**Product**
A remote-controlled tracked slope mower for road banks, dykes, orchards and solar parks.

**Why**
Crews cut these banks with brush cutters, or ride machines that can roll over. The operator should stand on safe ground and steer from there.

**Volume**
- 600 machines a year

**Work**
- Cutting width 550 mm; cutter speed 3,000 rpm
- Cutting height from 30 mm or lower to 130 mm or higher, set from the transmitter, with the cut staying level
- Mows forwards and backwards along slopes of 45°
- Climbs and descends slopes of 30°
- Travels at 2.5 km/h or more
- Works four hours away from mains power; short stops are allowed
- On-board electrical supply of 24 V, 1,500 W
- Lights for work at dusk

**Size and mass**
- Length up to 1,100 mm and width up to 1,050 mm, for trailers and gates
- Height up to 650 mm, to pass under solar tables and low branches
- Mass up to 175 kg ready to work
- Mean ground pressure up to 12 kPa on level turf

**Safety**
- Blade guarding to ISO 5395
- A stop control on the machine; it also stops when the radio link is lost
- Stays where it is on a slope when power fails
- Hitting a stone must not wreck the cutter

**Environment**
- Rain, wet grass, dust and clippings, outdoors all season
- Serviced in the field with hand tools

The designer's answer:

**1. What the slope asks**

I design for 156 kg, my sum of the pieces. The nominal figure is 138 kg; the heavier one sets the loads.

- Climbing 30°: 156 × 9.81 × sin 30° = 765 N, or 383 N per track.
- Standing across 45°: 1,082 N into the ground and 1,082 N down the slope. With the centre of mass at an estimated 258 mm and the tracks 792 mm apart, the lower track carries 1,082/2 + 1,082 × 258/792 = 890 N, and about as much sideways.

**2. Petrol for the blade, electricity for the tracks**

An all-battery machine needs about 3 kW for four hours, 12 kWh. At 150 Wh/kg that is 80 kg of cells, and the machine passes 200 kg. So a 224 cc petrol engine of 4.5 kW turns the blade directly.

The engine stands on the cutting deck. On the chassis it would need a blade drive that follows the whole lift. Shafts to the tracks would have the same trouble in reverse, but cables follow in a free loop. A V-belt therefore drives a 1,500 W generator at 3,000 × 112/75 = 4,480 rpm, which feeds two 12 V batteries in series and two track motors. The price is a heavy deck, about 42 kg to lift.

**3. Tracks with a raised sprocket**

Each belt is 140 mm wide and lies on the ground over 616 mm between the idler axles: 1,530 N / (2 × 616 × 140) = 8.9 kPa. A 100 mm belt would give 12.4 kPa and miss the target.

A sprocket at ground level would put its motor where the deck moves. With the sprocket at 276 mm, the motor's underside is at 299 mm, above the deck's highest position of 236 mm.

- **Torque:** 383 N × 0.105 m = 40 N m per sprocket. The gearmotor gives 64 N m rated and 124 N m peak, which leaves 24 N m for drag.
- **Speed:** 2,000 rpm / 26 at a radius of 105 mm is 3.0 km/h.
- **Holding:** the spring brake gives 6 × 26 = 156 N m.
- **Key:** peak torque puts 11.3 kN on 22 × 2.6 mm, about 200 MPa; GJS-400 ductile iron yields at 250.
- **Wheel bearings:** peak belt pull can load an idler with 2 × 124/0.105 = 2.4 kN. The whole side load at its rim adds 890 × 75/21 = 3.2 kN per bearing. With 0.9 kN of weight, the outboard bearing takes (2.4 + 0.9) × 12/21 + 3.2 = 5.1 kN before the belt's preload; a 6204 has a static rating of about 6.5 kN, so the preload may reach 1.2 kN per run. Its setting is still to be fixed.

**4. Walls that carry the tracks**

The lower track bends its wall inwards. At the side rail's foot, 260 mm up, the moment is 890 × (260 − 101) = 141 N m. Over 592 mm of 4.76 mm sheet that is 63 MPa on average; I expect local peaks near 100 MPa. Stiffness decides the thickness: 3.42 mm sheet would bend 2.7 times as far.

A folded rail closes each wall into a box along the lift pivots. The cross member, the electrical box and a 25 mm square tube tie the two walls together.

**5. A deck that stays level**

Hinging the 629 mm deck at one end would tilt it 9° for 100 mm of lift. Four parallel 210 mm arms keep it level from 20 to 150 mm of cut.

- The weight's moment is at most 42 × 9.81 × 0.21 = 87 N m. The actuators' lever is 51 mm at the lowest cut and 72 mm at the highest, so they need 1.1 to 1.2 kN together. Each gives 2.2 kN.
- The range uses 47 mm of a 50 mm stroke.
- One central actuator would run through the engine. Two lie beside the walls, and a cross tube makes them move together.
- Across a slope the deck leans on nylon glides. They have 1.7 mm to the wall and the arms float 2.8 mm, so the glides touch first.

**6. A cutter that gives way**

Two blades hang on shoulder bolts from a plate on the crankshaft and swing back from a stone. A one-piece bar would pass the blow to the crankshaft. Tip speed is 50 × 2π × 0.275 = 86 m/s.

The deck is 2.66 mm S235 with welded ribs, to keep the engine's natural frequency on it above the 50 Hz of its turning. Its steel reaches 5 mm below the cutting plane on all four sides. Rubber flaps hang at front and rear.

**7. Electrics and stopping**

The box at the tail holds batteries, contactor, fuses and one control board. The stop button has two contacts. One drops the contactor and cuts the drives. The other removes power from the brakes and the ignition relay, so the brakes set and the engine stops. Loss of radio also stops the engine; the controller's program must then stop the drives and set the brakes too.

Downhill, the motors feed power back: at 3.0 km/h down 30°, up to 765 × 0.85 = 650 W. A single 300 W resistor could burn out on a long descent, so two of 2.4 ohm, each rated for 400 W continuously, sit side by side on the rear tie, wired in parallel. Each takes 28.8²/2.4 = 346 W while switched on, 690 W together. With the deck at its highest, 11 mm stay free between them and the screws of the rear flap.

Most looms leave through grommets in the box's front wall; those to the actuators and headlights run along the side walls. Those to the engine and generator hang in free loops.

**8. Making 600 a year**

- **Chassis, deck, cranks:** laser-cut S235 and S355, bent and welded. Tabs locate the cross member, rails and deck lugs, and no press tools are needed.
- **Hood and covers:** 1.52 mm DC01, laser-cut and bent; the hood is also rolled.
- **Idlers, rollers, sprockets:** sand-cast ductile iron, 1,200 to 2,400 of each a year, with machined seats.
- **Sleeves, spacers, pulleys, hub:** turned C45.
- **Blades:** 42CrMo4, formed, hardened and ground.
- **Flaps and dust mesh:** die-cut.
- **Bought:** tracks, gearmotors, actuators, engine, generator, belt, bearings, batteries, lamps and switches.

**9. Assembly and service**

1. Weld and coat the chassis, front crank assembly and deck.
2. Fit wheels and tensioners, then gearmotors and sprockets.
3. Pin and shim the cranks.
4. Build generator, engine, belt, guard, cutter and flaps onto the deck.
5. Raise the deck from below, bolt it to the arms, and fit actuators and tie rods.
6. Lever on the tracks and tension them.
7. Fit the electrics, rear cover, lamps and hood.

The hood comes off with ten M6 bolts and the rear cover with four screws. A jack screw above the deck tensions the belt. Hand tools do for blades, belt, tracks and whole wheels; new wheel bearings need a press.

**10. Check against the brief**

| Target | Verdict |
|---|---|
| Length 1,100 mm | Met: 940, or 962 with the front idlers at their slot ends |
| Width 1,050, height 650 mm | Met: 933 and 546 |
| Mass 175 kg | Met by estimate: 156 before fuel and oil; to be weighed |
| Ground pressure 12 kPa | Met: 8.9 |
| Cut 550 mm at 3,000 rpm | Width met; speed in heavy growth to be tested; if it sags, the engine must be stronger |
| Cutting height 30 to 130 mm, level | Met: 20 to 150, set by radio |
| 2.5 km/h | Met: 3.0 at rated motor speed |
| Along 45° | Tips at atan(396/258) = 57° by estimate; oil supply open, see below; side grip must equal the load on the ground: to be tested, and the belts need spikes if they slip |
| Up and down 30° | Torque met; brake resistors rated for long descents at full speed, their heat among clippings to be tested; tips backwards at an estimated 42° to 48°; grip to be tested |
| 24 V, 1,500 W | Met by the generator's rating |
| Four hours | To be tested, with refuelling |
| ISO 5395 | Skirt depth met: 5 mm below the cut, 3 asked; thrown-object and blade-stopping tests to be done; a blade brake, if needed, isn't in the model |
| Stop control, radio loss, holding | Stop control met in the circuit, holding by brake torque: 156 N m against 40 on 30°; drive stop on radio loss to be programmed; all to be tested |
| Stone strike | To be tested |
| Lights | Met: two LED headlights |
| Rain and dust | To be tested, above all at the box's fan opening |

To test before release: the heat of the brake resistors. On a long descent at full speed they run near their rating and could set dry clippings alight; they also heat the electrical box above them and a rear flap that tall grass pushes back. If they get that hot, they need a heat shield that also keeps clippings off; none is drawn yet. Until they pass, long descents must be slow.

Weak spots I accept:

- The machine cannot climb 45°. The controller refuses to climb or turn uphill beyond 35°, so steep banks are mown to and fro along the contour.
- The cut is narrower than the tracks, so passes must overlap.
- At full generator load and 80% efficiency, 4.5 − 1.5/0.8 = 2.6 kW remains for the blade.
- The track drives have no encoders; the operator corrects drift by eye.

Not accepted, but open: the engine's oil supply at 45° needs its supplier's consent and a test. Small splash-lubricated engines are seldom released for that angle; without consent, the engine must change to one that is.

design.py (build123d, millimetres) builds the pieces and their assembly, and ends with product, the parts list, where each made piece names the folder of its shop programs. Its other words: bodies: what moves as one, the first standing still; joins: how the copies of a body hold; joints: a tree, each at 0 in the pose drawn; loops: pins that close a linkage; couples: gears, screws, belts and cables; rolls: how it runs on the floor; cables: drawn only; order: each copy with the way it comes from, and how far; show: about six seconds of the product at work; along: threaded on before the wire is fixed; yearly: how many are made in a year; spec: the ratings, loads, sizes and flows of such a product; drives: what moves each axis. Part 1 of 4:

FILE: design.py
"""Radio-controlled tracked slope mower. x runs to the rear, y to the right; copy 1 of a pair is the left one."""
import math
from functools import cache

from build123d import *


# ---- stock
THIN, TRAY_T, DECK_T, PLATE, STOUT, THICK, HOLDER_T = 1.52, 2.28, 2.66, 3.42, 4.76, 6.35, 7.94
THIN_R, TRAY_R, PLATE_R, STOUT_R = 1.6, 2.5, 3.5, 5  # inside bend radii
CLEAR = {4: 4.5, 5: 5.5, 6: 7, 8: 9, 10: 11, 12: 13}  # clearance holes
WELD_NUT = {5: (10, 4, 7), 6: (11, 5, 8)}  # DIN 929: flats, height, and the hole in the sheet
SIDES = (-1, 1)

# ---- body
BODY_Y = 297  # outer face of a side wall
BAY_Y = BODY_Y - STOUT  # the walls are as thick as the lower track's side load on a 45 degree slope asks
HOOD_Y = BAY_Y - 0.4
NOSE_X, NOSE_Z, CHIN_Z = -406, 279, 257
HOOD_CENTRE, HOOD_R, HOOD_END_X, HOOD_INSET = (79, -373), 923, -28, 1
TOP_Z, TAIL_X = 544, 524
TOP_RAIL_X, TOP_RAIL_W, TOP_RAIL_LIP = (-20, 322), 32, 24
RAIL_Z, RAIL_TAB = 316, (-52, 20)  # a side rail's top, and its tab's x and length
RAIL_END_X, RAIL_FOOT_Z, RAIL_HOLE = 122, 260, 25
REAR_TIE, REAR_TIE_AT = (25, 1.5), (375, 212)  # the square tube that keeps the walls' feet apart
WALL_FRONT_X, WALL_REAR_X, WALL_FOOT_Z = -200, 392, 75
WINDOW_R = 892  # the front window follows the hood
HOOD_BOLT_R, HOOD_BOLT_X, NOSE_BOLT_X, NOSE_BOLT_Z = 912, (-342, -203, -54), -395, (305, 385)
RIB_DEPTH, RIB_FOOT_X, HOOD_REST, HOOD_REST_X, HOOD_DROP = 21, -90, (24, 10), -58, 0.3  # unbolted, the hood sinks so far onto its rests
SHOVEL_HOLE, SPARE_HOLE, SPARE_D = (-327, 280), (42, 527), 6
LAMP_Y, LAMP_Z, LAMP_D, LAMP_STUD_X = 152, 342, 84, -392
MEMBER_X, MEMBER_Z = (-402, -372, -338), (278, 308)  # ledge, web and top of the cross member
MEMBER_TABS = ((-351, 306.29, 18, PLATE), (-370.29, 293, PLATE, 12))  # x, z, length and height
TAB_PLAY = 0.4
CENTRE_VENTS = ((68, 29, 68), (92, 120, 161), (114, 212, 252))  # width, and from and to along the hood
SIDE_VENTS = (((82, 29), (169, 86), (169, 119), (82, 76)), ((95, 129), (202, 191), (202, 227), (95, 173)), ((103, 220), (246, 288), (246, 355), (103, 259)))
MESH_T, MESH_W, MESH_RUN = 0.5, 524, (15, 370)
FAN_AT, FAN_PITCH, GRILLE_R, GRILLE_SLOTS = (434, 396), 71.5, (11, 39), 16  # 80 mm fan
FILTER_AT, FILTER_PITCH = (436, 392), 82.5  # 92 mm fan filter
SOCKET_AT, SOCKET_PITCH, SOCKET_CUT = (412, 481), 42, (28, 21)

# ---- running gear
TRACK_Y, TRACK_W, TRACK_LINKS, CARCASS, CORD, LUG_H = 396, 140, 32, 16, 12, 14
GUIDE_H, GUIDE_Y, POCKET_W = 22, 23, 15
IDLER_R, ROLLER_R, WHEEL_W = 75, 59, 26  # the treads run on the unbroken rubber on both sides of the pockets
GROUND_RUN_Z = CARCASS + LUG_H
AXLE_Z, ROLLER_Z = GROUND_RUN_Z + IDLER_R, GROUND_RUN_Z + ROLLER_R
FRONT_AXLE_X, REAR_AXLE_X = -303, 313
SPROCKET_X, SPROCKET_Z, SPROCKET_ROOT, SPROCKET_TIP, SPROCKET_TEETH, SPROCKET_POSE = 191, 276, 93, 106, 11, 67
SPROCKET_HUB_D, SPROCKET_HUB, SPROCKET_BORE, SPROCKET_KEY = 66, (-24, 10), 22, 6
SPROCKET_W, TOOTH_W = 20, POCKET_W - 2
BEAM_Z, BEAM_FOOT_Z, BEAM_X, BEAM_TOP_X, BEAM_END_R = 140, 68, 353, 318, 32
LEG_GAP = 76  # as the axle bolts draw it; the welding jig sets the inner leg 0.5 wider, to let the wheels in
OUTER_LEG_Y, INNER_LEG_Y = TRACK_Y + LEG_GAP / 2 + PLATE, TRACK_Y - LEG_GAP / 2 - PLATE
AXLE_SLOT_X, AXLE_SLOT_W, WHEEL_SLOT_W, ROLLER_SLOT_X, IDLER_SLOT_X = (262, 338), 13, 30, 60, 205
TENSION_LUG_X, TENSION_ROD_Y, TENSION_ROD_L, TENSION_THREAD_L, YOKE_X = 208, 16, 115, 95, 24
FRONT_GUSSET_X, REAR_GUSSET_X = -183, 83
HUB_D, HUB_L, SPIGOT_L, SPIGOT_STEP = 58, 50, 10, 1.5  # wheel hub, with the turned spigot by which it is held for boring
BEARING, BEARING_SEAT = (20, 47, 14), 46.98  # 6204, sealed both sides (2RS), pressed into an N7 seat
BEARING_Z, SHOULDER_D = (-19, 2), 41
CIRCLIP_Z, CIRCLIP_GROOVE = (0.2, 16.1), (49.5, 1.85)  # DIN 472 47 x 1.75, one on each side of the outer bearing
SLEEVE_D, SLEEVE_BORE, SLEEVE_END, RING_PLAY, RING_EDGE = 26, 12.5, 30, 0.5, 0.4
SLEEVE_SEAT = 19.98  # the standing inner rings slide on, and the axle bolt clamps them
SPACER_L, COLLAR_L = BEARING_Z[1] - BEARING_Z[0] - BEARING[2], LEG_GAP / 2 - BEARING_Z[1] - BEARING[2]
MOTOR_OFFSET, MOTOR_LEAN, MOTOR_D, MOTOR_L = 76, 7, 104, 107
GEARBOX_BOLTS = [(x, y) for x in (-42, 42) for y in (-36, 18)]
GEAR_RATIO = 26

# ---- lift
PIVOT_Z, FRONT_PIVOT_X, REAR_PIVOT_X, PIVOT_HOLE = 294, -281, 35, 16.5
ARM, ARM_DROP = 210, 46
ARM_END = (math.sqrt(ARM**2 - ARM_DROP**2), -ARM_DROP)
TUBE_AT, TIE_AT, PUSH_AT = (-34, 104), (-5, 80), (13, 71)  # from a crank's pivot
TUBE_D, TUBE_WALL, TUBE_Y = 25, 2.5, 289
CRANK_Y, BOSS_D, BOSS_L = 238, RAIL_HOLE - 0.4, 45.5
PIVOT_SHIM = 2  # on each side of a crank; shims are moved from one side to the other to suit the weldments
PIVOT_BUSH, DECK_BUSH = (16, 22, 28), (12, 18, 24)  # bore, outside and flange
BUSH_L, BUSH_FLANGE, BUSH_PRESS = 8, 3, 0.04  # sold r7, for a reamed H7 hole
ARM_SLEEVE, ARM_SLEEVE_FLANGE, ARM_SLEEVE_EDGE = (DECK_BUSH[0] - 0.04, 8.5, 15), (24, 3), 0.3  # outside, bore and length; the arm floats 2.8 each way on it
LUG_SLIDE, LUG_TAB = 5, 24  # the sleeves are clamped where the linkage puts them
ACTUATOR_Y, ACTUATOR_PIN, ACTUATOR_EYE_W, LUG_GAP = 273, (-79, 343), 18, 20
BRACKET_X, BRACKET_Y, BRACKET_FOOT_Z = (-90, -40), 259, 296
RAIL_Y = BRACKET_Y + STOUT
FORK_L, FORK_SLOT, FORK_THREAD, TIE_THREAD_L = 48, 32, 14, 35  # DIN 71752 G8 x 32
TIE_ROD_L = REAR_PIVOT_X - FRONT_PIVOT_X - 2 * (FORK_L - FORK_THREAD)
CUT, CUT_RANGE = 130, (20, 150)

# ---- deck
DECK_Z, DECK_X = 216, (-326, 303)
SKIRT_Z = CUT - 5  # on all four sides the steel reaches below the cutting plane (ISO 5395 asks 3)
DECK_Y = 283
DECK_UNDER = DECK_Z - DECK_T
DECK_PIN_Z = PIVOT_Z - ARM_DROP
ARM_FLOAT = (ARM_SLEEVE[2] - THICK - BUSH_FLANGE) / 2
LUG_FACE_Y = CRANK_Y - THICK / 2 - BUSH_FLANGE - ARM_FLOAT - ARM_SLEEVE_FLANGE[1]
DECK_LUG_Y = LUG_FACE_Y - THICK / 2
DECK_RIB_Y, CROSS_RIB_X, RIB_PLAY = 112, -130, 0.2  # the ribs keep the engine's modes on the deck over 70 Hz
GLIDE, GLIDES_X = (25, 7.5), (-110, 260)  # across a slope the deck leans on a wall, not on the arms
FLAP_T, FLAP_W, FLAP_Z, FLAP_TONGUES, FLAP_SLIT_L = 4, 560, (111, 212), 5, 65
FLAP_SCREW_Z, FLAP_SCREWS, FLAP_PITCH, STRIP_H = 197, 11, 50, 30
CRANKSHAFT_X, BELT_CENTRES = -12, 222.4
GENERATOR_X = CRANKSHAFT_X + BELT_CENTRES
ENGINE_PCD, ENGINE_BOLTS, ENGINE_PILOT = 203, (60, 180, 300), 70
EXHAUST_AT, EXHAUST_D, EXHAUST_HOLE, EXHAUST_DROP = (-160, 135), 24, 34, 18  # from the crankshaft; it blows into the blade's draught
GENERATOR_D, GENERATOR_EAR_Y, GENERATOR_EAR_T, GENERATOR_SLIDE = 110, 58, 14, 36
JACK_LUG_X, JACK_Z, JACK_L, JACK_TAB = 131, DECK_Z + 12, 55, 16  # the screw that tensions the belt
CRANKSHAFT_D, CRANKSHAFT_KEY, GENERATOR_SHAFT_D, GENERATOR_KEY = 25, 8, 17, 5
CRANK_PULLEY, GENERATOR_PULLEY, PULLEY_W, BELT_Z = 112, 75, 20, 197  # pitch diameters
BELT_W, BELT_H, BELT_TOP, GROOVE_DEPTH, FLANK = 13, 8, 3.3, 12, 17  # A section, ISO 4183: 34 degrees up to a diameter of 118
KEYWAY_DEPTH = {5: 2.3, 6: 2.8, 8: 3.3}  # DIN 6885
BLADE_HUB_D, BLADE_HUB_NECK, BLADE_HUB_L, BLADE_HUB_FLANGE, BLADE_HUB_BOLT = 76, 40, 35, 10, 27
HOLDER_Z = BELT_Z - PULLEY_W / 2 - BLADE_HUB_L - HOLDER_T
CRANKSHAFT_WASHER = (10.5, 28, 4)  # DIN 6340
CUT_D, BLADE_W, BLADE_PIVOT, BLADE_R = 550, 60, 105, 10
BLADE_SHOULDER, BLADE_PLAY, PIVOT_BOLT_HOLE = (20, 5.3), 0.4, 12.2  # each blade swings back on a shoulder bolt when it strikes a stone
BLADE_Z, BLADE_ROOT = HOLDER_Z - BLADE_PLAY, BLADE_PIVOT - BLADE_W / 2
BLADE_TIP = math.sqrt((CUT_D / 2) ** 2 - (BLADE_W / 2) ** 2)
JOGGLE_X, JOGGLE_ANGLE, WING_X, WING_Y, WING_L, WING_ANGLE = 152, 20, 215, 6, 27, 30
EDGE_X, EDGE_ANGLE, EDGE_LAND = 195, 25, 0.5
GUARD_X, GUARD_Y, GUARD_Z, GUARD_FOOT = (-72, 285), 72, 175, 24  # from the crankshaft
GUARD_BOLTS = [(x, s * (GUARD_Y + 14)) for x in (-30, 260) for s in SIDES]
HOUSING_X, HOUSING_Y, HOUSING_Z, HOUSING_FOOT = (162, 300), 130, 427, 26  # generator cover
HOUSING_BOLTS = [(x, s * (HOUSING_Y + 15)) for x in (180, 280) for s in SIDES]

# ---- electrical box
BOX_X, BOX_Z, BOX_TOP_Z, BOX_REAR_X, BOX_LIP = 329, 303, 543, 520, 25
FLOOR_Z, BOX_IN_X = BOX_Z + TRAY_T, BOX_X + TRAY_T
COVER_Y, SLOPE = BAY_Y - 0.6, ((409, BOX_TOP_Z), (BOX_REAR_X + THIN, 451))
COVER_FRONT_Z, COVER_REAR_Z, COVER_SCREW_Y = 530, 316, (-270, 0, 270)
SEAL, SEAL_SQUEEZE = (9, 8), 1.3  # on each wall, under the cover's edge
DRAINS, DRAIN_D = [(x, s * 280) for x in (345, 505) for s in SIDES], 6
LOOM_Y, LOOM_Z, LOOM_HOLE = 264, 494, 40  # the looms are packed into their grommets with butyl mastic
GLAND_AT, GLAND_HOLE = (388, 140), 16.2
RESISTOR, RESISTOR_PITCH, RESISTOR_EAR_T, RESISTOR_Y = (235, 60, 30), 250, 1.5, 150  # two, side by side on the front of the rear tie
TIE_X, TIE_BORE = 346, 31  # the strain relief behind each grommet
CLIPS_AT = ((228, 477), (-35, 474))
HOLDERS_AT, HOLDER_LOOP = ((150, 452), (-58, 427)), (13, 10)  # stick-on loom holders; their bore, and its distance from the wall
BOARD_SIZE, BOARD_T, BOARD_Z, STANDOFF_L, STANDOFF_D = (260, 130), 1.6, 382, 12, 7.1
BRIDGES, BAR_UP, BAR, GAP_PAD = (-82, 0, 82), 25, (260, 25, 8), (68, 25, 2)  # the MOSFETs' heat goes through pads and a bar into the box's wall
BAR_HOLES, BAR_HOLE_D = (-124, -41, 41, 124), 7.5
BOARD_HOLES = [(x, -59) for x in (BAR_HOLES[0], 0, BAR_HOLES[-1])] + [(x, y) for y in (BAR_UP, 59) for x in BAR_HOLES]
BOARD_X = BOX_X + STANDOFF_L
TERMINAL_PITCH, INLET_PINS = 16, (5, 2.54, 1.48)  # the pins of a press-fit inlet terminal: rows, pitch and hole
BOARD_PLUGS = {"plus": (-113, -14), "minus": (-113, -34), "left motor": (BRIDGES[0], 47), "right motor": (BRIDGES[2], 47), "left lift": (0, 43), "right lift": (0, 54), "resistor": (119, -22),
               "stop": (-108, -56), "left brake": (-92, -56), "starter": (-75, -56), "lamps": (-58, -56), "panel": (-39, -56), "radio": (-19, -56), "ignition": (62, -56), "fan": (77, -56),
               "right brake": (92, -56)}  # across and up from the board's middle
BATTERY, POLE_AT, BATTERY_X, STRAP_W, STRAP_FOOT = (98, 151, 95), (36, 60), 454, 40, 24  # 12 V 12 Ah block
PAD_L, PAD_T, PAD_SQUEEZE, CRADLE_LIP, BATTERY_Z = 280, 6, 2, 20, FLOOR_Z + THIN
BATTERY_PLAY = 0.5
STRAP_Y = BATTERY[1] + THIN + BATTERY_PLAY
STRAP_SCREW_Y = STRAP_Y + 14
REGULATOR_AT, REGULATOR_PITCH = (440, 228), 84
CONTACTOR_AT, SOLENOID_AT, FUSE_AT, RELAY_PITCH = (382, -185), (462, -225), (382, -255), 64
CONTROL_FUSE_AT, CONTROL_FUSE_PITCH = (462, -268), 40
CONTACTOR, SOLENOID, STUD_Y = (48, 60), (40, 48), 13  # diameter and height
RECEIVER_AT, THROTTLE_Y, THROTTLE_Z, THROTTLE_PITCH = (-130, 492), 170, 400, 24
PANEL_DOWN = 92  # the row of switches, down the slope
METER_Y, ROCKER_Y, PILOT_Y, BUTTON_Y, STOP_Y = -190, -110, (-50, 5), (65, 125), 195
METER_CUT, METER_DEPTH, ROCKER_CUT, PANEL_HOLE, STOP_HOLE = (58, 28), 14, (28.5, 22), 19.2, 22.3
AERIAL, AERIAL_DOWN, AERIAL_HOLE = (32, 12), 32, 12.2  # below the row of switches

UP = (Align.CENTER, Align.CENTER, Align.MIN)
DOWN = (Align.CENTER, Align.CENTER, Align.MAX)


# ---------------------------------------------------------------- sketches and places
def polar(r, angle, centre=(0, 0)):
    return centre[0] + r * math.cos(math.radians(angle)), centre[1] + r * math.sin(math.radians(angle))


def outline(*corners):
    """A face from corners (x, y) or (x, y, radius); ("arc", x, y) bends an edge through that point."""
    edges, via, last = [], None, corners[0]
    for corner in (*corners[1:], corners[0]):
        if corner[0] == "arc":
            via = corner[1:]
            continue
        edges.append(Edge.make_three_point_arc(last[:2], via, corner[:2]) if via else Edge.make_line(last[:2], corner[:2]))
        via, last = None, corner
    face = Face(Wire(edges))
    for x, y, radius in (c for c in corners if len(c) == 3 and c[0] != "arc"):
        face = face.fillet_2d(radius, [min(face.vertices(), key=lambda v: math.hypot(v.X - x, v.Y - y))])
    return face if face.normal_at().Z > 0 else -face


def folded(line, t, r):
    """The section of a bent sheet that lies to the left of a line of corners."""
    ways = [(Vector(b) - Vector(a)).normalized() for a, b in zip(line, line[1:])]
    near, far = [], []
    for point, a, b in zip(line, ways[:1] + ways, ways + ways[-1:]):
        other = Vector(point) + Vector(-a.Y - b.Y, a.X + b.X) * (t / (1 + a.dot(b)))
        turn = a.cross(b).Z
        radii = ((), ()) if abs(turn) < 1e-9 else ((r + t,), (r,)) if turn > 0 else ((r,), (r + t,))
        near.append((*point, *radii[0]))
        far.append((other.X, other.Y, *radii[1]))
    return outline(*near, *far[::-1])


def tangents(circles):
    """For circles (x, y, r) listed anticlockwise: the angles at which a taut band meets and leaves each."""
    leave = [math.degrees(math.atan2(b[1] - a[1], b[0] - a[0]) - math.acos((a[2] - b[2]) / math.dist(a[:2], b[:2]))) for a, b in zip(circles, circles[1:] + circles[:1])]
    return [(a, a + (b - a) % 360) for a, b in zip(leave[-1:] + leave, leave)]


def wrap(circles, more=0):
    """The face inside a taut band round the circles."""
    corners = []
    for (x, y, r), (a, b) in zip(circles, tangents(circles)):
        corners += [polar(r + more, a, (x, y)), ("arc", *polar(r + more, (a + b) / 2, (x, y))), polar(r + more, b, (x, y))]
    return outline(*corners)


def turned(*corners):
    """A solid of revolution about z from corners (r, z)."""
    return Solid.revolve(Plane.XZ * outline(*corners), 360, Axis.Z)


def side_view(x=0, z=0, y=0):
    """A plane for sketches in the machine's x and z, for a piece whose origin lies at x, z. It faces -y."""
    return Plane((-x, y, -z), (1, 0, 0), (0, -1, 0))


def end_view(y=0, z=0, x=0):
    """The same for sketches in y and z. It faces +x."""
    return Plane((x, -y, -z), (0, 1, 0), (1, 0, 0))


def at(point, way=(0, 0, 1), across=None):
    """Places a piece at a point, with its z along way and its x along across."""
    return Plane(point, across or ((0, 1, 0) if abs(way[0]) > 0.5 else (1, 0, 0)), way).location


def outward(s, x, y, z, angle=0):
    """A place on side s whose z points out of the machine; its x rises by angle from the rearward direction."""
    return at((x, s * y, z), (0, s, 0), (polar(1, angle)[0], 0, polar(1, angle)[1]))


def inward(s, x, y, z, angle=0):
    return outward(-s, x, -y, z, angle)


def paired(s, x, y, z):
    """A piece drawn for the right side, turned half round for the left."""
    return Location((x, s * y, z), (0, 0, 90 - 90 * s))


def square(centre, pitch):
    return [(centre[0] + i * pitch / 2, centre[1] + j * pitch / 2) for i in SIDES for j in SIDES]


def on_hood(x, r):
    return x, HOOD_CENTRE[1] + math.sqrt(r**2 - (x - HOOD_CENTRE[0]) ** 2)


def hood_angle(x, r):
    return math.degrees(math.acos((x - HOOD_CENTRE[0]) / r))


def on_gearbox(u, v):
    """x and z of a point that lies u across and v along the line from a sprocket to its motor."""
    return polar(u, MOTOR_LEAN, polar(v, 90 + MOTOR_LEAN, (SPROCKET_X, SPROCKET_Z)))


HOOD_BOLTS = [(NOSE_BOLT_X, z) for z in NOSE_BOLT_Z] + [on_hood(x, HOOD_BOLT_R) for x in HOOD_BOLT_X]
SKIN_X, SKIN_R = NOSE_X + HOOD_INSET, HOOD_R - HOOD_INSET
RIB_FOOT = on_hood(RIB_FOOT_X, SKIN_R - THIN - RIB_DEPTH)
PIVOTS_X = (FRONT_PIVOT_X, REAR_PIVOT_X)
LUGS_X = [x + ARM_END[0] for x in PIVOTS_X]
MOTOR_AT = on_gearbox(0, MOTOR_OFFSET)
PUSH_PIN = (FRONT_PIVOT_X + PUSH_AT[0], PIVOT_Z + PUSH_AT[1])
ACTUATOR_L = math.dist(ACTUATOR_PIN, PUSH_PIN)
ACTUATOR_WAY = ((PUSH_PIN[0] - ACTUATOR_PIN[0]) / ACTUATOR_L, 0, (PUSH_PIN[1] - ACTUATOR_PIN[1]) / ACTUATOR_L)
SLOPE_WAY = (Vector(SLOPE[1][0], 0, SLOPE[1][1]) - Vector(SLOPE[0][0], 0, SLOPE[0][1])).normalized()
SLOPE_NORMAL = (-SLOPE_WAY.Z, 0, SLOPE_WAY.X)
FLOOR_UNITS = [(REGULATOR_AT, REGULATOR_PITCH), (CONTACTOR_AT, RELAY_PITCH), (SOLENOID_AT, RELAY_PITCH), (FUSE_AT, RELAY_PITCH), (CONTROL_FUSE_AT, CONTROL_FUSE_PITCH)]
FLOOR_SCREWS = [(BATTERY_X, s * STRAP_SCREW_Y) for s in SIDES] + [(x + s * pitch / 2, y) for (x, y), pitch in FLOOR_UNITS for s in SIDES]
FLAP_Y = [(k - (FLAP_SCREWS - 1) / 2) * FLAP_PITCH for k in range(FLAP_SCREWS)]


def on_panel(y, above=0, down=0):
    return Vector(SLOPE[0][0], y, SLOPE[0][1]) + SLOPE_WAY * (PANEL_DOWN + down) + Vector(SLOPE_NORMAL) * above


def panel(y, above=0, down=0):
    return at(on_panel(y, above, down), SLOPE_NORMAL, (0, 1, 0))


# ---------------------------------------------------------------- welded chassis
@cache
def wall_blank():
    """What both side walls share. The outer face is y = 0, and the top rail folds toward -y."""
    view, top = side_view(0, PIVOT_Z), TOP_Z - STOUT - STOUT_R
    with BuildPart() as wall:
        with BuildSketch(view):
            add(outline((*on_hood(NOSE_X, HOOD_R), 4), (NOSE_X, CHIN_Z, 28), (WALL_FRONT_X, CHIN_Z, 42), (WALL_FRONT_X, WALL_FOOT_Z, 15), (330, WALL_FOOT_Z, 15), (WALL_REAR_X, 150, 15),
                        (WALL_REAR_X, 225, 15), (TAIL_X, BOX_Z - 1, 5), (TAIL_X, 452, 5), (411, TOP_Z + 2, 5), (TOP_RAIL_X[1] + 4, TOP_Z + 2), (TOP_RAIL_X[1] + 4, top), (TOP_RAIL_X[0] - 4, top),
                        on_hood(TOP_RAIL_X[0] - 4, HOOD_R), ("arc", *on_hood(-216, HOOD_R))))
            windows = [outline((*on_hood(-372, WINDOW_R), 10), (-372, 347, 6), (-345, 343, 20), (-339, RAIL_Z, 3), (-69, RAIL_Z, 9), (-69, 335, 4), (-79, 335), (-79, 464, 8), (-110, 469, 18),
                               (*on_hood(-120, WINDOW_R), 6), ("arc", *on_hood(-250, WINDOW_R))),
                       outline((-35, 381, 6), (-35, 327, 4), (-19, 326, 7), (-19, RAIL_Z, 2), (110, RAIL_Z, 3), ("arc", 50, 359)),
                       outline((-37, 424, 6), ("arc", 35, 409), (105, 370, 8), (139, 409, 25), (88, 516, 6), (-10, 516, 20), (-37, 502, 14)),
                       outline((178, 512, 12), (164, 488, 12), (184, 454, 25), (298, 397, 18), (324, 410, 18), (312, 512, 8))]
            add(windows, mode=Mode.SUBTRACT)
            with Locations(ACTUATOR_PIN):
                Circle(11)
            with Locations(*[(x + s * 2.5, top - 1) for x, s in zip(TOP_RAIL_X, SIDES)]):
                SlotOverall(11, 5, rotation=90, mode=Mode.SUBTRACT)  # bend reliefs
            for points, d in ((HOOD_BOLTS, CLEAR[6]), ([SHOVEL_HOLE], 16), ([(x, PIVOT_Z) for x in PIVOTS_X], PIVOT_HOLE), ([ACTUATOR_PIN], 8.3),
                              ([MOTOR_AT], MOTOR_D + 2), ([on_gearbox(*p) for p in GEARBOX_BOLTS], CLEAR[8])):
                with Locations(*points):
                    Circle(d / 2, mode=Mode.SUBTRACT)
            for x, z, w, h in (*MEMBER_TABS, (RAIL_TAB[0], RAIL_Z - TRAY_T + PLATE / 2, RAIL_TAB[1], PLATE)):  # plug welded
                with Locations((x, z)):
                    Rectangle(w + TAB_PLAY, h + TAB_PLAY, mode=Mode.SUBTRACT)
        extrude(amount=STOUT)
        lip = folded([(0, top - 1), (0, TOP_Z), (-TOP_RAIL_W, TOP_Z), (-TOP_RAIL_W, TOP_Z - TOP_RAIL_LIP)], STOUT, STOUT_R)
        extrude(end_view(0, PIVOT_Z, TOP_RAIL_X[0]) * lip, TOP_RAIL_X[1] - TOP_RAIL_X[0])
    return wall.part


def make_right_wall():
    with BuildPart() as wall:
        add(wall_blank())
        with BuildSketch(side_view(0, PIVOT_Z)):
            with Locations(*square(FAN_AT, FAN_PITCH)):
                Circle(CLEAR[4] / 2)
            with Locations(FAN_AT):
                with PolarLocations(0, GRILLE_SLOTS):
                    add(wrap([(GRILLE_R[0] + 4, 0, 1.5), (GRILLE_R[1] - 4.5, 0, 4.5)]))
        extrude(amount=STOUT, mode=Mode.SUBTRACT)
    return wall.part


def make_left_wall():
    with BuildPart() as wall:
        mirror(wall_blank(), about=Plane.XZ)
        with BuildSketch(side_view(0, PIVOT_Z)):
            with Locations(FILTER_AT):
                Circle(42)
            with Locations(SOCKET_AT):
                RectangleRounded(*SOCKET_CUT, 3)
            with Locations(*square(FILTER_AT, FILTER_PITCH), *[(SOCKET_AT[0] + s * SOCKET_PITCH / 2, SOCKET_AT[1]) for s in SIDES]):
                Circle(2)  # M4
            with Locations(SPARE_HOLE):
                Circle(SPARE_D / 2)
        extrude(amount=-TOP_RAIL_W, mode=Mode.SUBTRACT)
    return wall.part


@cache
def leg_face(top):
    """A beam's leg up to top, with its round ends, axle slots and the roller's hole."""
    centre = BEAM_FOOT_Z + BEAM_END_R
    with BuildSketch() as leg:
        with Locations((0, centre)):
            SlotOverall(2 * BEAM_X, 2 * BEAM_END_R)
            Rectangle(2 * BEAM_TOP_X, top - centre, align=(Align.CENTER, Align.MIN))
        with Locations(*[(s * sum(AXLE_SLOT_X) / 2, AXLE_Z) for s in SIDES]):
            SlotOverall(AXLE_SLOT_X[1] - AXLE_SLOT_X[0], AXLE_SLOT_W, mode=Mode.SUBTRACT)
        with Locations((0, ROLLER_Z)):
            Circle(CLEAR[12] / 2, mode=Mode.SUBTRACT)
    return leg.sketch


def make_track_beam():
    inner, outer, bend = BODY_Y - TRACK_Y, OUTER_LEG_Y - TRACK_Y, PLATE + PLATE_R
    ledge = INNER_LEG_Y - TRACK_Y - 6
    with BuildPart() as beam:
        with BuildSketch(Plane.XY.offset(-PLATE)):
            half = [(BEAM_TOP_X, outer - bend), (BEAM_TOP_X, ledge, 6), (-WALL_FRONT_X + 50, ledge, 15), (-WALL_FRONT_X - 8, inner)]
            add(outline(*half, *[(-x, *rest) for x, *rest in half[::-1]]))
            SlotOverall(2 * ROLLER_SLOT_X, WHEEL_SLOT_W, mode=Mode.SUBTRACT)
            with Locations(*[(s * BEAM_TOP_X, 0) for s in SIDES]):
                SlotOverall(2 * (BEAM_TOP_X - IDLER_SLOT_X), WHEEL_SLOT_W, mode=Mode.SUBTRACT)
        extrude(amount=PLATE)
        extrude(end_view(x=-BEAM_TOP_X) * folded([(outer, -bend - 1), (outer, 0), (outer - bend - 1, 0)], PLATE, PLATE_R), 2 * BEAM_TOP_X)
        extrude(side_view(0, BEAM_Z, outer) * leg_face(BEAM_Z - bend), PLATE)
    return beam.part


def make_inner_leg():
    with BuildPart() as leg:
        extrude(side_view(0, BEAM_Z, PLATE) * leg_face(BEAM_Z - PLATE), PLATE)
    return leg.part


def make_front_gusset():
    with BuildPart() as gusset:
        extrude(Plane.YZ * outline((0, 0), (78, 0), (78, 8), (15, 62, 20), (15, 160, 4), (6, 169), (0, 169)), THICK / 2, both=True)
    return gusset.part


def make_rear_gusset():
    with BuildPart() as gusset:
        extrude(Plane.YZ * outline((0, 0), (80, 0), (20, 160, 6), (0, 160)), THICK / 2, both=True)
    return gusset.part


def make_tension_lug():
    with BuildPart() as lug:
        with BuildSketch(Plane.YZ):
            add(outline((0, -16), (29, -16, 4), (29, 16, 4), (0, 16)))
            with Locations((TENSION_ROD_Y, 0)):
                Circle(CLEAR[10] / 2, mode=Mode.SUBTRACT)
        extrude(amount=THICK / 2, both=True)
    return lug.part


def make_cross_member():
    (ledge, web, top), (low, high) = MEMBER_X, MEMBER_Z
    with BuildPart() as member:
        extrude(side_view(web, low) * folded([(ledge, low), (web + PLATE, low), (web + PLATE, high - PLATE), (top, high - PLATE)], PLATE, PLATE_R), BAY_Y, both=True)
        with BuildSketch(side_view(web, low)):
            for x, z, w, h in MEMBER_TABS:
                with Locations((x, z)):
                    Rectangle(w, h)
        extrude(amount=BODY_Y, both=True)
        with Locations(*[(LAMP_STUD_X - web, s * LAMP_Y, PLATE) for s in SIDES]):
            Hole(CLEAR[6] / 2)
    return member.part


def make_box_tray():
    with BuildPart() as tray:
        section = folded([(BOX_X, BOX_TOP_Z - 4), (BOX_X, BOX_Z), (BOX_REAR_X, BOX_Z), (BOX_REAR_X, BOX_Z + BOX_LIP)], TRAY_T, TRAY_R)
        extrude(side_view(BOX_X, BOX_Z) * section, BAY_Y, both=True)
        with BuildSketch(end_view(0, BOX_Z)):
            for points, d in (([(s * LOOM_Y, LOOM_Z) for s in SIDES], LOOM_HOLE), ([(0, COVER_FRONT_Z)], WELD_NUT[5][2]), ([(y, BOARD_Z + z) for y, z in BOARD_HOLES], STANDOFF_D),
                              ([*CLIPS_AT, *[(THROTTLE_Y, THROTTLE_Z + s * THROTTLE_PITCH / 2) for s in SIDES]], CLEAR[5])):
                with Locations(*points):
                    Circle(d / 2)
        extrude(amount=TRAY_T, mode=Mode.SUBTRACT)
        with BuildSketch(end_view(0, BOX_Z, BOX_REAR_X - BOX_X)):
            with Locations(*[(y, COVER_REAR_Z) for y in COVER_SCREW_Y]):
                Circle(WELD_NUT[5][2] / 2)
        extrude(amount=-TRAY_T, mode=Mode.SUBTRACT)
        for points, d in ((FLOOR_SCREWS, CLEAR[5]), (DRAINS, DRAIN_D), ([GLAND_AT], GLAND_HOLE)):
            with Locations(*[(x - BOX_X, y, TRAY_T) for x, y in points]):
                Hole(d / 2, TRAY_T)
    return tray.part


def make_pivot_boss():
    with BuildPart() as boss:
        Cylinder(BOSS_D / 2, BOSS_L, align=UP)
        Cylinder(PIVOT_BUSH[0] / 2, BOSS_L, align=UP, mode=Mode.SUBTRACT)
        chamfer(boss.edges().filter_by(GeomType.CIRCLE), 0.5)
    return boss.part


@cache
def make_right_rail():
    """Closes the wall's band to a box, from the cross member to the rear gusset. The wall's inner face is y = 0."""
    start, depth, under = MEMBER_X[1] + PLATE, RAIL_Y - BAY_Y, MEMBER_Z[1] - PLATE
    with BuildPart() as rail:
        extrude(end_view(0, PIVOT_Z, start) * folded([(0, RAIL_Z), (depth, RAIL_Z), (depth, RAIL_FOOT_Z), (0, RAIL_FOOT_Z)], TRAY_T, TRAY_R), RAIL_END_X - start)
        with BuildSketch(side_view(0, PIVOT_Z)):
            add(outline((start, under - 4), (start + 4, under), (MEMBER_X[2] + 1, under), (MEMBER_X[2] + 1, RAIL_Z), (start, RAIL_Z)))  # for the cross member's top
            with Locations(*[(x, PIVOT_Z) for x in PIVOTS_X]):
                Circle(RAIL_HOLE / 2)
        extrude(amount=-depth, mode=Mode.SUBTRACT)
        with Locations((RAIL_TAB[0], STOUT / 2, RAIL_Z - PIVOT_Z)):
            Box(RAIL_TAB[1], STOUT, TRAY_T, align=DOWN)
    return rail.part


def make_left_rail():
    with BuildPart() as rail:
        mirror(make_right_rail(), about=Plane.XZ)
    return rail.part


def make_rear_tie():
    side, wall = REAR_TIE
    with BuildPart() as tube:
        with BuildSketch(Plane.XZ):
            RectangleRounded(side, side, 2 * wall)
            RectangleRounded(side - 2 * wall, side - 2 * wall, wall, mode=Mode.SUBTRACT)
        extrude(amount=BAY_Y, both=True)
    return tube.part


def make_actuator_bracket():
    """Carries the inner end of an actuator's rear pin, on which its origin lies."""
    front, rear = BRACKET_X
    with BuildPart() as bracket:
        with BuildSketch(side_view(*ACTUATOR_PIN)):
            add(outline((front, BRACKET_FOOT_Z, 4), (rear, BRACKET_FOOT_Z, 4), (rear, RAIL_Z + 4, 6), (-72, 355, 10), (front, 355, 10)))
            with Locations(ACTUATOR_PIN):
                Circle(8.3 / 2, mode=Mode.SUBTRACT)
        extrude(amount=STOUT / 2, both=True)
    return bracket.part


def make_hood_rest():
    length, out = HOOD_REST
    with BuildPart() as rest:
        extrude(outline((-length / 2, 0), (-length / 2, -out, 3), (length / 2, -out, 3), (length / 2, 0)), -THICK)
    return rest.part


# ---------------------------------------------------------------- hood and rear cover
def along_hood(run):
    """The angle about the hood's centre, so far up the hood from the nose."""
    return hood_angle(SKIN_X, SKIN_R) - math.degrees(run / SKIN_R)


def make_hood():
    start, end = along_hood(8), hood_angle(HOOD_END_X, SKIN_R)

    def skin(depth, radius):
        x, z = polar(SKIN_R - depth, start, HOOD_CENTRE)
        corner = (SKIN_X + depth, z - (x - SKIN_X - depth) * math.tan(math.radians(start - 90)), radius)
        return [(SKIN_X + depth, NOSE_Z), corner, (x, z), ("arc", *polar(SKIN_R - depth, (start + end) / 2, HOOD_CENTRE)), polar(SKIN_R - depth, end, HOOD_CENTRE)]

    vents = [[(-w / 2, a), (w / 2, a), (w / 2, b), (-w / 2, b)] for w, a, b in CENTRE_VENTS] + [[(s * y, run) for y, run in vent] for vent in SIDE_VENTS for s in SIDES]
    with BuildPart() as hood:
        extrude(side_view(SKIN_X, NOSE_Z) * outline(*skin(0, THIN_R + THIN), *skin(THIN, THIN_R)[::-1]), HOOD_Y, both=True)
        for vent in vents:
            middle = sum(run for _, run in vent) / 4
            (x, z), (nx, nz) = polar(SKIN_R, along_hood(middle), HOOD_CENTRE), polar(1, along_hood(middle))
            plane = Plane((x - SKIN_X, 0, z - NOSE_Z), (0, -1, 0), (nx, 0, nz))
            extrude(plane * outline(*[(y, run - middle, 6 if abs(y) < 110 else 3) for y, run in vent]), 8, both=True, mode=Mode.SUBTRACT)
        with BuildSketch(end_view(0, NOSE_Z)):
            with Locations(*[(s * LAMP_Y, LAMP_Z) for s in SIDES]):
                Circle(LAMP_D / 2 + 1)
        extrude(amount=THIN, mode=Mode.SUBTRACT)
    return hood.part


def make_hood_rib():
    x, r, depth, toe = SKIN_X + THIN, SKIN_R - THIN, RIB_DEPTH, MEMBER_Z[0] + PLATE + HOOD_DROP
    with BuildPart() as rib:
        with BuildSketch(side_view(SKIN_X, NOSE_Z)):
            add(outline((x, toe), (x + depth - 2, toe, 5), (*on_hood(x + depth - 2, r - depth), 10), ("arc", *on_hood(-220, r - depth)), RIB_FOOT, (-38, RIB_FOOT[1], 5), on_hood(-40, r),
                        ("arc", *on_hood(-220, r)), (*on_hood(x, r), 5)))
            with Locations(*HOOD_BOLTS):
                Circle(WELD_NUT[6][2] / 2, mode=Mode.SUBTRACT)
        extrude(amount=PLATE / 2, both=True)
    return rib.part


def make_dust_mesh():
    angles = [along_hood(run) for run in (MESH_RUN[0], sum(MESH_RUN) / 2, MESH_RUN[1])]
    top, under = ([polar(r, a, HOOD_CENTRE) for a in angles] for r in (SKIN_R - THIN, SKIN_R - THIN - MESH_T))
    with BuildPart() as mesh:
        extrude(side_view(SKIN_X, NOSE_Z) * outline(top[0], ("arc", *top[1]), top[2], under[2], ("arc", *under[1]), under[0]), MESH_W / 2, both=True)
    return mesh.part


def make_rear_cover():
    shift = Location((-BOX_X, 0, -BOX_TOP_Z))
    with BuildPart() as cover:
        section = folded([(SLOPE[1][0], BOX_Z), SLOPE[1], SLOPE[0], (BOX_X - THIN, BOX_TOP_Z), (BOX_X - THIN, BOX_TOP_Z - 23)], THIN, THIN_R)
        extrude(side_view(BOX_X, BOX_TOP_Z) * section, COVER_Y, both=True)
        for x, points in ((-THIN, [(0, COVER_FRONT_Z), *[(s * 250, COVER_FRONT_Z) for s in SIDES]]), (BOX_REAR_X - BOX_X, [(y, COVER_REAR_Z) for y in COVER_SCREW_Y])):
            with BuildSketch(end_view(0, BOX_TOP_Z, x)):
                with Locations(*points):
                    Circle(3.25)
            extrude(amount=THIN, mode=Mode.SUBTRACT)
        with BuildSketch(Plane(shift * panel(0))):  # switch panel
            for y, cut in ((METER_Y, METER_CUT), (ROCKER_Y, ROCKER_CUT)):
                with Locations((y, 0)):
                    Rectangle(*cut)
            with Locations(*[(y, 0) for y in PILOT_Y + BUTTON_Y]):
                Circle(PANEL_HOLE / 2)
            with Locations((STOP_Y, 0)):
                Circle(STOP_HOLE / 2)
        extrude(amount=-THIN, mode=Mode.SUBTRACT)
        with Locations(shift * panel(0, down=AERIAL_DOWN)):
            Hole(AERIAL_HOLE / 2, THIN)
    return cover.part


def make_battery_strap():
    top, foot = BATTERY[2] + PAD_T - PAD_SQUEEZE + THIN, STRAP_Y + STRAP_FOOT
    with BuildPart() as strap:
        extrude(Plane.YZ * folded([(foot, THIN), (STRAP_Y, THIN), (STRAP_Y, top), (-STRAP_Y, top), (-STRAP_Y, THIN), (-foot, THIN)], THIN, THIN_R), STRAP_W / 2, both=True)
        with Locations(*[(0, s * STRAP_SCREW_Y, THIN) for s in SIDES]):
            Hole(3.25, THIN)
    return strap.part


def make_battery_cradle():
    lip = BATTERY[0] / 2 + BATTERY_PLAY + THIN
    with BuildPart() as cradle:
        extrude(Plane.XZ * folded([(-lip, CRADLE_LIP), (-lip, 0), (lip, 0), (lip, CRADLE_LIP)], THIN, THIN_R), BATTERY[1], both=True)
        with BuildSketch():
            RectangleRounded(STRAP_W, 2 * (STRAP_Y + STRAP_FOOT), 3)
            with GridLocations(0, 2 * STRAP_SCREW_Y, 1, 2):
                Circle(3.25, mode=Mode.SUBTRACT)
        extrude(amount=THIN)
    return cradle.part


def make_battery_pad():
    with BuildPart() as pad:
        Box(STRAP_W, PAD_L, PAD_T, align=UP)
    return pad.part


def make_control_board():
    with BuildPart() as board:
        with BuildSketch():
            RectangleRounded(*BOARD_SIZE, 3)
            with Locations(*BOARD_HOLES):
                Circle(4.3 / 2, mode=Mode.SUBTRACT)
            rows, pitch, hole = INLET_PINS
            with Locations(BOARD_PLUGS["plus"], BOARD_PLUGS["minus"]), GridLocations(pitch, pitch, rows, rows):
                Circle(hole / 2, mode=Mode.SUBTRACT)
        extrude(amount=BOARD_T)
    return board.part


def make_heat_bar():
    with BuildPart() as bar:
        Box(*BAR, align=UP)
        with Locations(*[(x, 0, BAR[2]) for x in BAR_HOLES]):
            Hole(BAR_HOLE_D / 2)
    return bar.part


# ---------------------------------------------------------------- wheels and sprockets
DRAFT = math.tan(math.radians(3))
RIM_DEPTH, WEB, WHEEL_RIB = 7, 6, 8


@cache
def wheel_casting(radius, stock=0):
    """A wheel before it is bored, with stock on the faces that are turned; it parts on z = 0."""
    hub, w, rim, end = HUB_D / 2, WHEEL_W / 2, radius - RIM_DEPTH, HUB_L / 2 + stock
    half = [(0, end), (hub, end), (hub + HUB_L / 2 * DRAFT, WEB / 2, 3), (rim - w * DRAFT, WEB / 2, 3), (rim, w), (radius + stock, w)]
    with BuildPart() as wheel:
        revolve(Plane.XZ * outline(*half, *([(radius + stock + w * DRAFT, 0)] if stock else []), *[(r, -z, *f) for r, z, *f in half[::-1]]), Axis.Z)
        flank = [(6, WEB / 2 - 0.5), (2.8, WEB / 2 + 0.1, 2.5), (2.3, WHEEL_RIB)]
        face = [*flank, *[(-u, *rest) for u, *rest in flank[::-1]]]
        rib = outline(*face, *[(u, -v, *rest) for u, v, *rest in face[::-1]])
        for angle in range(45, 360, 90):
            extrude(Rot(0, 0, angle) * (Plane.YZ.offset(HUB_D / 2 - 2) * rib), rim - HUB_D / 2 + 4)
    return wheel.part


def spigot_cutter(hub_d, z):
    r = hub_d / 2 - SPIGOT_STEP
    return turned((r - 0.5, z), (r + 5, z), (r + 5, z + SPIGOT_L), (r, z + SPIGOT_L), (r, z + 0.5))


def wheel(radius):
    top = HUB_L / 2
    with BuildPart() as part:
        add(wheel_casting(radius))
        add(spigot_cutter(HUB_D, -top), mode=Mode.SUBTRACT)
        seat, groove, width = BEARING_SEAT / 2, CIRCLIP_GROOVE[0] / 2, CIRCLIP_GROOVE[1]
        grooves = [corner for z in CIRCLIP_Z for corner in ((seat, z), (groove, z), (groove, z + width), (seat, z + width))]
        bore = outline((0, -top), (SHOULDER_D / 2, -top), (SHOULDER_D / 2, BEARING_Z[0]), (seat, BEARING_Z[0]), *grooves, (seat, top - 1), (seat + 1, top), (0, top))
        revolve(Plane.XZ * bore, Axis.Z, mode=Mode.SUBTRACT)
    return part.part


def make_idler():
    return wheel(IDLER_R)


def make_roller():
    return wheel(ROLLER_R)


def drafted(corners, half):
    """A prism through z = 0 whose sides lean in toward both ends."""
    face = outline(*corners)
    return Solid.extrude_taper(face, (0, 0, half), 3).fuse(Solid.extrude_taper(face, (0, 0, half), 3).mirror(Plane.XY))


@cache
def sprocket_casting(stock=0):
    (back, front), hub, w, rim = SPROCKET_HUB, SPROCKET_HUB_D / 2, SPROCKET_W / 2, SPROCKET_ROOT - 20
    half = [(rim, 0), (rim + 1, w - 2, 1.5), (rim + 5, w - 2), (rim + 7, w - 4, 2), (rim + 10, w - 4, 2), (rim + 12, w), (SPROCKET_ROOT - w * DRAFT, w, 1.5)]
    with BuildPart() as sprocket:
        revolve(Plane.XZ * outline(*half, (SPROCKET_ROOT, 0), *[(r, -z, *f) for r, z, *f in half[:0:-1]]), Axis.Z)
        revolve(Plane.XZ * outline((0, back - stock), (hub, back - stock), (hub + 1.5, 0), (hub + 0.7, front + stock), (0, front + stock)), Axis.Z)
        with PolarLocations(0, SPROCKET_TEETH):
            add(drafted([(SPROCKET_ROOT - 6, -17), (SPROCKET_TIP, -9, 4), (SPROCKET_TIP, 9, 4), (SPROCKET_ROOT - 6, 17)], TOOTH_W / 2))
        spoke = [(13, 0), (12.5, 5.5), (9.5, 5.5), (8, 3.5), (-8, 3.5), (-9.5, 5.5), (-12.5, 5.5)]
        for angle in range(0, 360, 90):
            extrude(Rot(0, 0, angle) * (Plane.YZ.offset(hub - 6) * outline(*spoke, (-13, 0), *[(u, -v) for u, v in spoke[:0:-1]])), rim - hub + 9)
    return sprocket.part


def keyed_bore(d, key, length, z=0):
    """The cutter for a bore with its keyway toward +x and a lead-in at both ends."""
    with BuildPart() as bore:
        revolve(Plane.XZ * outline((0, z), (d / 2 + 0.5, z), (d / 2, z + 0.5), (d / 2, z + length - 0.5), (d / 2 + 0.5, z + length), (0, z + length)), Axis.Z)
        with Locations((0, 0, z)):
            Box(d / 2 + KEYWAY_DEPTH[key], key, length, align=(Align.MIN, Align.CENTER, Align.MIN))
    return bore.part


def make_sprocket():
    back, front = SPROCKET_HUB
    with BuildPart() as sprocket:
        add(sprocket_casting())
        add(spigot_cutter(SPROCKET_HUB_D, back), mode=Mode.SUBTRACT)
        add(keyed_bore(SPROCKET_BORE, SPROCKET_KEY, front - back, back), mode=Mode.SUBTRACT)
    return sprocket.part


def make_axle_sleeve():
    r, low, seat, bore = SLEEVE_D / 2, -LEG_GAP / 2, SLEEVE_SEAT / 2, SLEEVE_BORE / 2
    with BuildPart() as sleeve:
        revolve(Plane.XZ * outline((bore, low), (r - 0.5, low), (r, low + 0.5), (r, BEARING_Z[0]), (seat, BEARING_Z[0]), (seat, SLEEVE_END - 1), (seat - 1, SLEEVE_END), (bore, SLEEVE_END)), Axis.Z)
    return sleeve.part


def axle_ring(length):
    with BuildPart() as ring:
        Cylinder(SLEEVE_D / 2, length, align=UP)
        Cylinder((BEARING[0] + RING_PLAY) / 2, length, align=UP, mode=Mode.SUBTRACT)
        chamfer(ring.edges().filter_by(GeomType.CIRCLE).group_by(SortBy.RADIUS)[-1], RING_EDGE)
    return ring.part


def make_bearing_spacer():
    return axle_ring(SPACER_L)


def make_axle_collar():
    return axle_ring(COLLAR_L)


def make_tension_yoke():
    with BuildPart() as yoke:
        extrude(Plane.XZ * folded([(-17, 0), (YOKE_X, 0), (YOKE_X, 28)], PLATE, PLATE_R), 16, both=True)
        with Locations((0, 0, PLATE)):
            Hole(CLEAR[12] / 2)
        with Locations(at((YOKE_X, 0, TENSION_ROD_Y), (1, 0, 0))):
            Hole(5.1, PLATE)
    return yoke.part


def rod(d, length):
    with BuildPart() as bar:
        Cylinder(d / 2, length, align=UP)
        chamfer(bar.edges().filter_by(GeomType.CIRCLE), 0.5)
    return bar.part


def make_tension_rod():
    return rod(10, TENSION_ROD_L)


# ---------------------------------------------------------------- lift
def crank(upper, holes):
    arm = wrap([(0, 0, 22), (*ARM_END, 17)])
    with BuildPart() as plate:
        with BuildSketch(Plane.XZ) as shape:
            add([wrap([(0, 0, 22), *upper]), arm])
            fillet(shape.vertices().sort_by_distance((25, 18, 0))[0], 25)
            for point, d in (((0, 0), PIVOT_BUSH[1]), (ARM_END, DECK_BUSH[1]), (TIE_AT, 8.3), *holes):
                with Locations(point):
                    Circle(d / 2, mode=Mode.SUBTRACT)
        extrude(amount=THICK / 2, both=True)
    return plate.part


def make_front_crank():
    return crank([(*TIE_AT, 13), (*TUBE_AT, 20)], [(TUBE_AT, TUBE_D + 0.4)])


def make_rear_crank():
    return crank([(*TIE_AT, 13)], [])


def make_push_lug():
    with BuildPart() as lug:
        with BuildSketch(side_view(*TUBE_AT)):
            add(wrap([(-14, 42, 10), (0, 44, 10), (*PUSH_AT, 11), (*TUBE_AT, 19)]))
            for point, d in ((TUBE_AT, TUBE_D + 0.4), (PUSH_AT, 8.3)):
                with Locations(point):
                    Circle(d / 2, mode=Mode.SUBTRACT)
        extrude(amount=STOUT / 2, both=True)
    return lug.part


def make_cross_tube():
    with BuildPart() as tube:
        with BuildSketch(Plane.XZ):
            Circle(TUBE_D / 2)
            Circle(TUBE_D / 2 - TUBE_WALL, mode=Mode.SUBTRACT)
        extrude(amount=TUBE_Y, both=True)
    return tube.part


def make_tie_rod():
    return rod(8, TIE_ROD_L)

def make_arm_sleeve():
    (d, bore, length), (flange, t) = ARM_SLEEVE, ARM_SLEEVE_FLANGE
    with BuildPart() as sleeve:
        revolve(Plane.XZ * outline((bore / 2, 0), (flange / 2 - 0.5, 0), (flange / 2, 0.5), (flange / 2, t), (d / 2, t), (d / 2, t + length - ARM_SLEEVE_EDGE),
                                   (d / 2 - ARM_SLEEVE_EDGE, t + length), (bore / 2, t + length)), Axis.Z)
    return sleeve.part


# ---------------------------------------------------------------- deck and cutter
def make_deck():
    """The origin lies on the crankshaft, in the top face. The four corners are welded shut with the ribs"""
    (front, rear), bend, relief = (x - CRANKSHAFT_X for x in DECK_X), DECK_T + TRAY_R, 1.5
    skirt, shoulder, inside = SKIRT_Z - DECK_Z, -bend - 2, DECK_Y - DECK_T - 0.8
    with BuildPart() as deck:
        extrude(Plane.XZ * folded([(rear, skirt), (rear, 0), (front, 0), (front, skirt)], DECK_T, TRAY_R), DECK_Y - bend - relief, both=True)
        extrude(end_view(x=front + bend + relief) * folded([(DECK_Y, skirt), (DECK_Y, 0), (-DECK_Y, 0), (-DECK_Y, skirt)], DECK_T, TRAY_R), rear - front - 2 * (bend + relief))
        for s, end in zip(SIDES, (front, rear)):  # skirts and lips reach past their bends, and meet
            extrude(side_view(y=s * DECK_Y) * outline((front, shoulder), (front, skirt), (rear, skirt), (rear, shoulder)), s * DECK_T)
            extrude(end_view(x=end) * outline((-inside, shoulder), (-inside, skirt), (inside, skirt), (inside, shoulder)), -s * DECK_T)
        for plane, row, reach in ((Plane.YZ, FLAP_Y, rear), (Plane.XZ, [x - CRANKSHAFT_X for x in GLIDES_X], DECK_Y)):
            with BuildSketch(plane):
                with Locations(*[(along, FLAP_SCREW_Z - DECK_Z) for along in row]):
                    Circle(CLEAR[6] / 2)
            extrude(amount=reach, both=True, mode=Mode.SUBTRACT)
        with BuildSketch():  # seats of engine, generator, guards and lugs
            Circle(ENGINE_PILOT / 2 + 0.5)
            for points, d in (([polar(ENGINE_PCD / 2, a) for a in ENGINE_BOLTS], CLEAR[8]), ([EXHAUST_AT], EXHAUST_HOLE), ([*GUARD_BOLTS, *[(x - CRANKSHAFT_X, y) for x, y in HOUSING_BOLTS]], WELD_NUT[6][2])):
                with Locations(*points):
                    Circle(d / 2)
            for y, w in ((0, 30), (-GENERATOR_EAR_Y, CLEAR[8]), (GENERATOR_EAR_Y, CLEAR[8])):
                with Locations((BELT_CENTRES, y)):
                    SlotCenterToCenter(GENERATOR_SLIDE + 4 * bool(y), w)
            with Locations(*[(x - CRANKSHAFT_X, s * DECK_LUG_Y) for x in LUGS_X for s in SIDES]):
                Rectangle(LUG_TAB + TAB_PLAY, THICK + TAB_PLAY)
            with Locations((JACK_LUG_X - CRANKSHAFT_X, 0)):
                Rectangle(THICK + TAB_PLAY, JACK_TAB + TAB_PLAY)
        extrude(amount=-DECK_T, mode=Mode.SUBTRACT)
    return deck.part


def deck_rib(length):
    """A strip on edge under the deck, as deep as the belt guard; its upper corners clear bends and welds."""
    end, depth = length / 2, GUARD_Z - DECK_UNDER
    with BuildPart() as rib:
        extrude(Plane.XZ * outline((-end, depth), (end, depth), (end, -5), (end - 5, 0), (5 - end, 0), (-end, -5)), PLATE / 2, both=True)
    return rib.part


OUTRIGGER_Y = (DECK_RIB_Y + PLATE / 2, DECK_Y - DECK_T - RIB_PLAY)


def make_long_rib():
    return deck_rib(DECK_X[1] - DECK_X[0] - 2 * (DECK_T + RIB_PLAY))


def make_cross_rib():
    return deck_rib(2 * DECK_RIB_Y - PLATE)


def make_outrigger():
    return deck_rib(OUTRIGGER_Y[1] - OUTRIGGER_Y[0])


def tabbed(half, tab, foot):
    """The corners along a lug's foot, from -x to +x, with a tab through the deck."""
    return [(-half, foot), (-tab / 2, foot), (-tab / 2, foot - DECK_T), (tab / 2, foot - DECK_T), (tab / 2, foot), (half, foot)]


def make_deck_lug():
    foot = DECK_Z - DECK_PIN_Z
    with BuildPart() as lug:
        with BuildSketch(Plane.XZ):
            add(outline(*tabbed(28, LUG_TAB, foot), (28, foot + 4), polar(16, 20), ("arc", 0, 16), polar(16, 160), (-28, foot + 4)))
            SlotCenterToCenter(LUG_SLIDE, CLEAR[8] - 0.5, mode=Mode.SUBTRACT)
        extrude(amount=THICK / 2, both=True)
    return lug.part


def make_jack_lug():
    with BuildPart() as lug:
        with BuildSketch(Plane.YZ):
            add(outline(*tabbed(16, JACK_TAB, DECK_Z - JACK_Z), (12, 12, 6), (-12, 12, 6)))
            Circle(4, mode=Mode.SUBTRACT)  # M8
        extrude(amount=THICK / 2, both=True)
    return lug.part


def make_flap():
    low, high = (z - FLAP_SCREW_Z for z in FLAP_Z)
    with BuildPart() as flap:
        with BuildSketch():
            with Locations((0, low)):
                Rectangle(FLAP_W, high - low, align=(Align.CENTER, Align.MIN))
                with GridLocations(FLAP_W / FLAP_TONGUES, 0, FLAP_TONGUES - 1, 1):
                    SlotOverall(2 * FLAP_SLIT_L, FLAP_T, rotation=90, mode=Mode.SUBTRACT)
            with GridLocations(FLAP_PITCH, 0, FLAP_SCREWS, 1):
                Circle(CLEAR[6] / 2, mode=Mode.SUBTRACT)
        extrude(amount=FLAP_T)
    return flap.part


def make_clamp_strip():
    with BuildPart() as strip:
        with BuildSketch():
            RectangleRounded(FLAP_W - 4, STRIP_H, 2)
            with GridLocations(FLAP_PITCH, 0, FLAP_SCREWS, 1):
                Circle(CLEAR[6] / 2, mode=Mode.SUBTRACT)
        extrude(amount=PLATE)
    return strip.part


def make_belt_guard():
    (front, rear), depth, bend = GUARD_X, GUARD_Z - DECK_UNDER, THIN + THIN_R
    foot, gap = GUARD_Y + GUARD_FOOT, bend + 2
    with BuildPart() as guard:
        hat = folded([(-foot, -THIN), (-GUARD_Y, -THIN), (-GUARD_Y, depth), (GUARD_Y, depth), (GUARD_Y, -THIN), (foot, -THIN)], THIN, THIN_R)
        extrude(end_view(x=front + gap) * hat, rear - front - 2 * gap)
        extrude(Plane.XZ * folded([(front, -3), (front, depth), (rear, depth), (rear, -3)], THIN, THIN_R), GUARD_Y - gap, both=True)
        with BuildSketch():
            Circle(BLADE_HUB_NECK / 2 + 4)
            with Locations(*GUARD_BOLTS):
                Circle(CLEAR[6] / 2)
        extrude(amount=depth, mode=Mode.SUBTRACT)
        with BuildSketch():  # room for two engine bolts
            with Locations(*[(polar(ENGINE_PCD / 2, ENGINE_BOLTS[0])[0], s * (GUARD_Y + GUARD_FOOT / 2)) for s in SIDES]):
                Rectangle(32, GUARD_FOOT + 2 * bend)
        extrude(amount=-bend - 3, mode=Mode.SUBTRACT)
    return guard.part


def make_generator_cover():
    top, foot, length, gap = HOUSING_Z - DECK_Z, HOUSING_Y + HOUSING_FOOT, HOUSING_X[1] - HOUSING_X[0], THIN + THIN_R + 1
    with BuildPart() as cover:
        hat = folded([(foot, THIN), (HOUSING_Y, THIN), (HOUSING_Y, top), (-HOUSING_Y, top), (-HOUSING_Y, THIN), (-foot, THIN)], THIN, THIN_R)
        extrude(end_view(x=gap) * hat, length - 2 * gap)
        extrude(Plane.XZ * folded([(length, 6), (length, top), (0, top), (0, GENERATOR_H + 8)], THIN, THIN_R), HOUSING_Y - gap, both=True)
        with Locations(*[(x - HOUSING_X[0], y, THIN) for x, y in HOUSING_BOLTS]):
            Hole(CLEAR[6] / 2, THIN)
    return cover.part


def groove_width(depth):
    return BELT_W - 2 * depth * math.tan(math.radians(FLANK))


def pulley(pitch_d, bore, key):
    r, w = pitch_d / 2 + BELT_TOP, PULLEY_W / 2
    half = [(0, w), (r - 0.5, w), (r, w - 0.5), (r, BELT_W / 2), (r - GROOVE_DEPTH, groove_width(GROOVE_DEPTH) / 2)]
    with BuildPart() as part:
        revolve(Plane.XZ * outline(*half, *[(x, -z) for x, z in half[::-1]]), Axis.Z)
        add(keyed_bore(bore, key, PULLEY_W, -w), mode=Mode.SUBTRACT)
    return part.part


def make_crank_pulley():
    return pulley(CRANK_PULLEY, CRANKSHAFT_D, CRANKSHAFT_KEY)


def make_generator_pulley():
    return pulley(GENERATOR_PULLEY, GENERATOR_SHAFT_D, GENERATOR_KEY)


def make_blade_hub():
    flange, neck = BLADE_HUB_D / 2, BLADE_HUB_NECK / 2
    with BuildPart() as hub:
        revolve(Plane.XZ * outline((0, 0), (flange - 0.5, 0), (flange, 0.5), (flange, BLADE_HUB_FLANGE - 0.5), (flange - 0.5, BLADE_HUB_FLANGE), (neck, BLADE_HUB_FLANGE, 1), (neck, BLADE_HUB_L - 0.5), (neck - 0.5, BLADE_HUB_L), (0, BLADE_HUB_L)), Axis.Z)
        add(keyed_bore(CRANKSHAFT_D, CRANKSHAFT_KEY, BLADE_HUB_L), mode=Mode.SUBTRACT)
        with Locations(*[(0, s * BLADE_HUB_BOLT, BLADE_HUB_FLANGE) for s in SIDES]):
            Hole(5, BLADE_HUB_FLANGE)  # M10
    return hub.part


def make_blade_holder():
    """Its reamed bore centres it on the crankshaft's end."""
    end, w = BLADE_PIVOT + BLADE_W / 2 - 5, BLADE_W / 2
    with BuildPart() as holder:
        with BuildSketch():
            add(outline((end, -w + 5, 20), (end, w - 5, 20), (0, 46, 60), (-end, w - 5, 20), (-end, -w + 5, 20), (0, -46, 60)))
            for points, d in (([(0, 0)], CRANKSHAFT_D), ([(0, s * BLADE_HUB_BOLT) for s in SIDES], 10.5), ([(s * BLADE_PIVOT, 0) for s in SIDES], PIVOT_BOLT_HOLE)):
                with Locations(*points):
                    Circle(d / 2, mode=Mode.SUBTRACT)
        extrude(amount=HOLDER_T)
    return holder.part


BLADE_DROP = BLADE_Z - STOUT - CUT
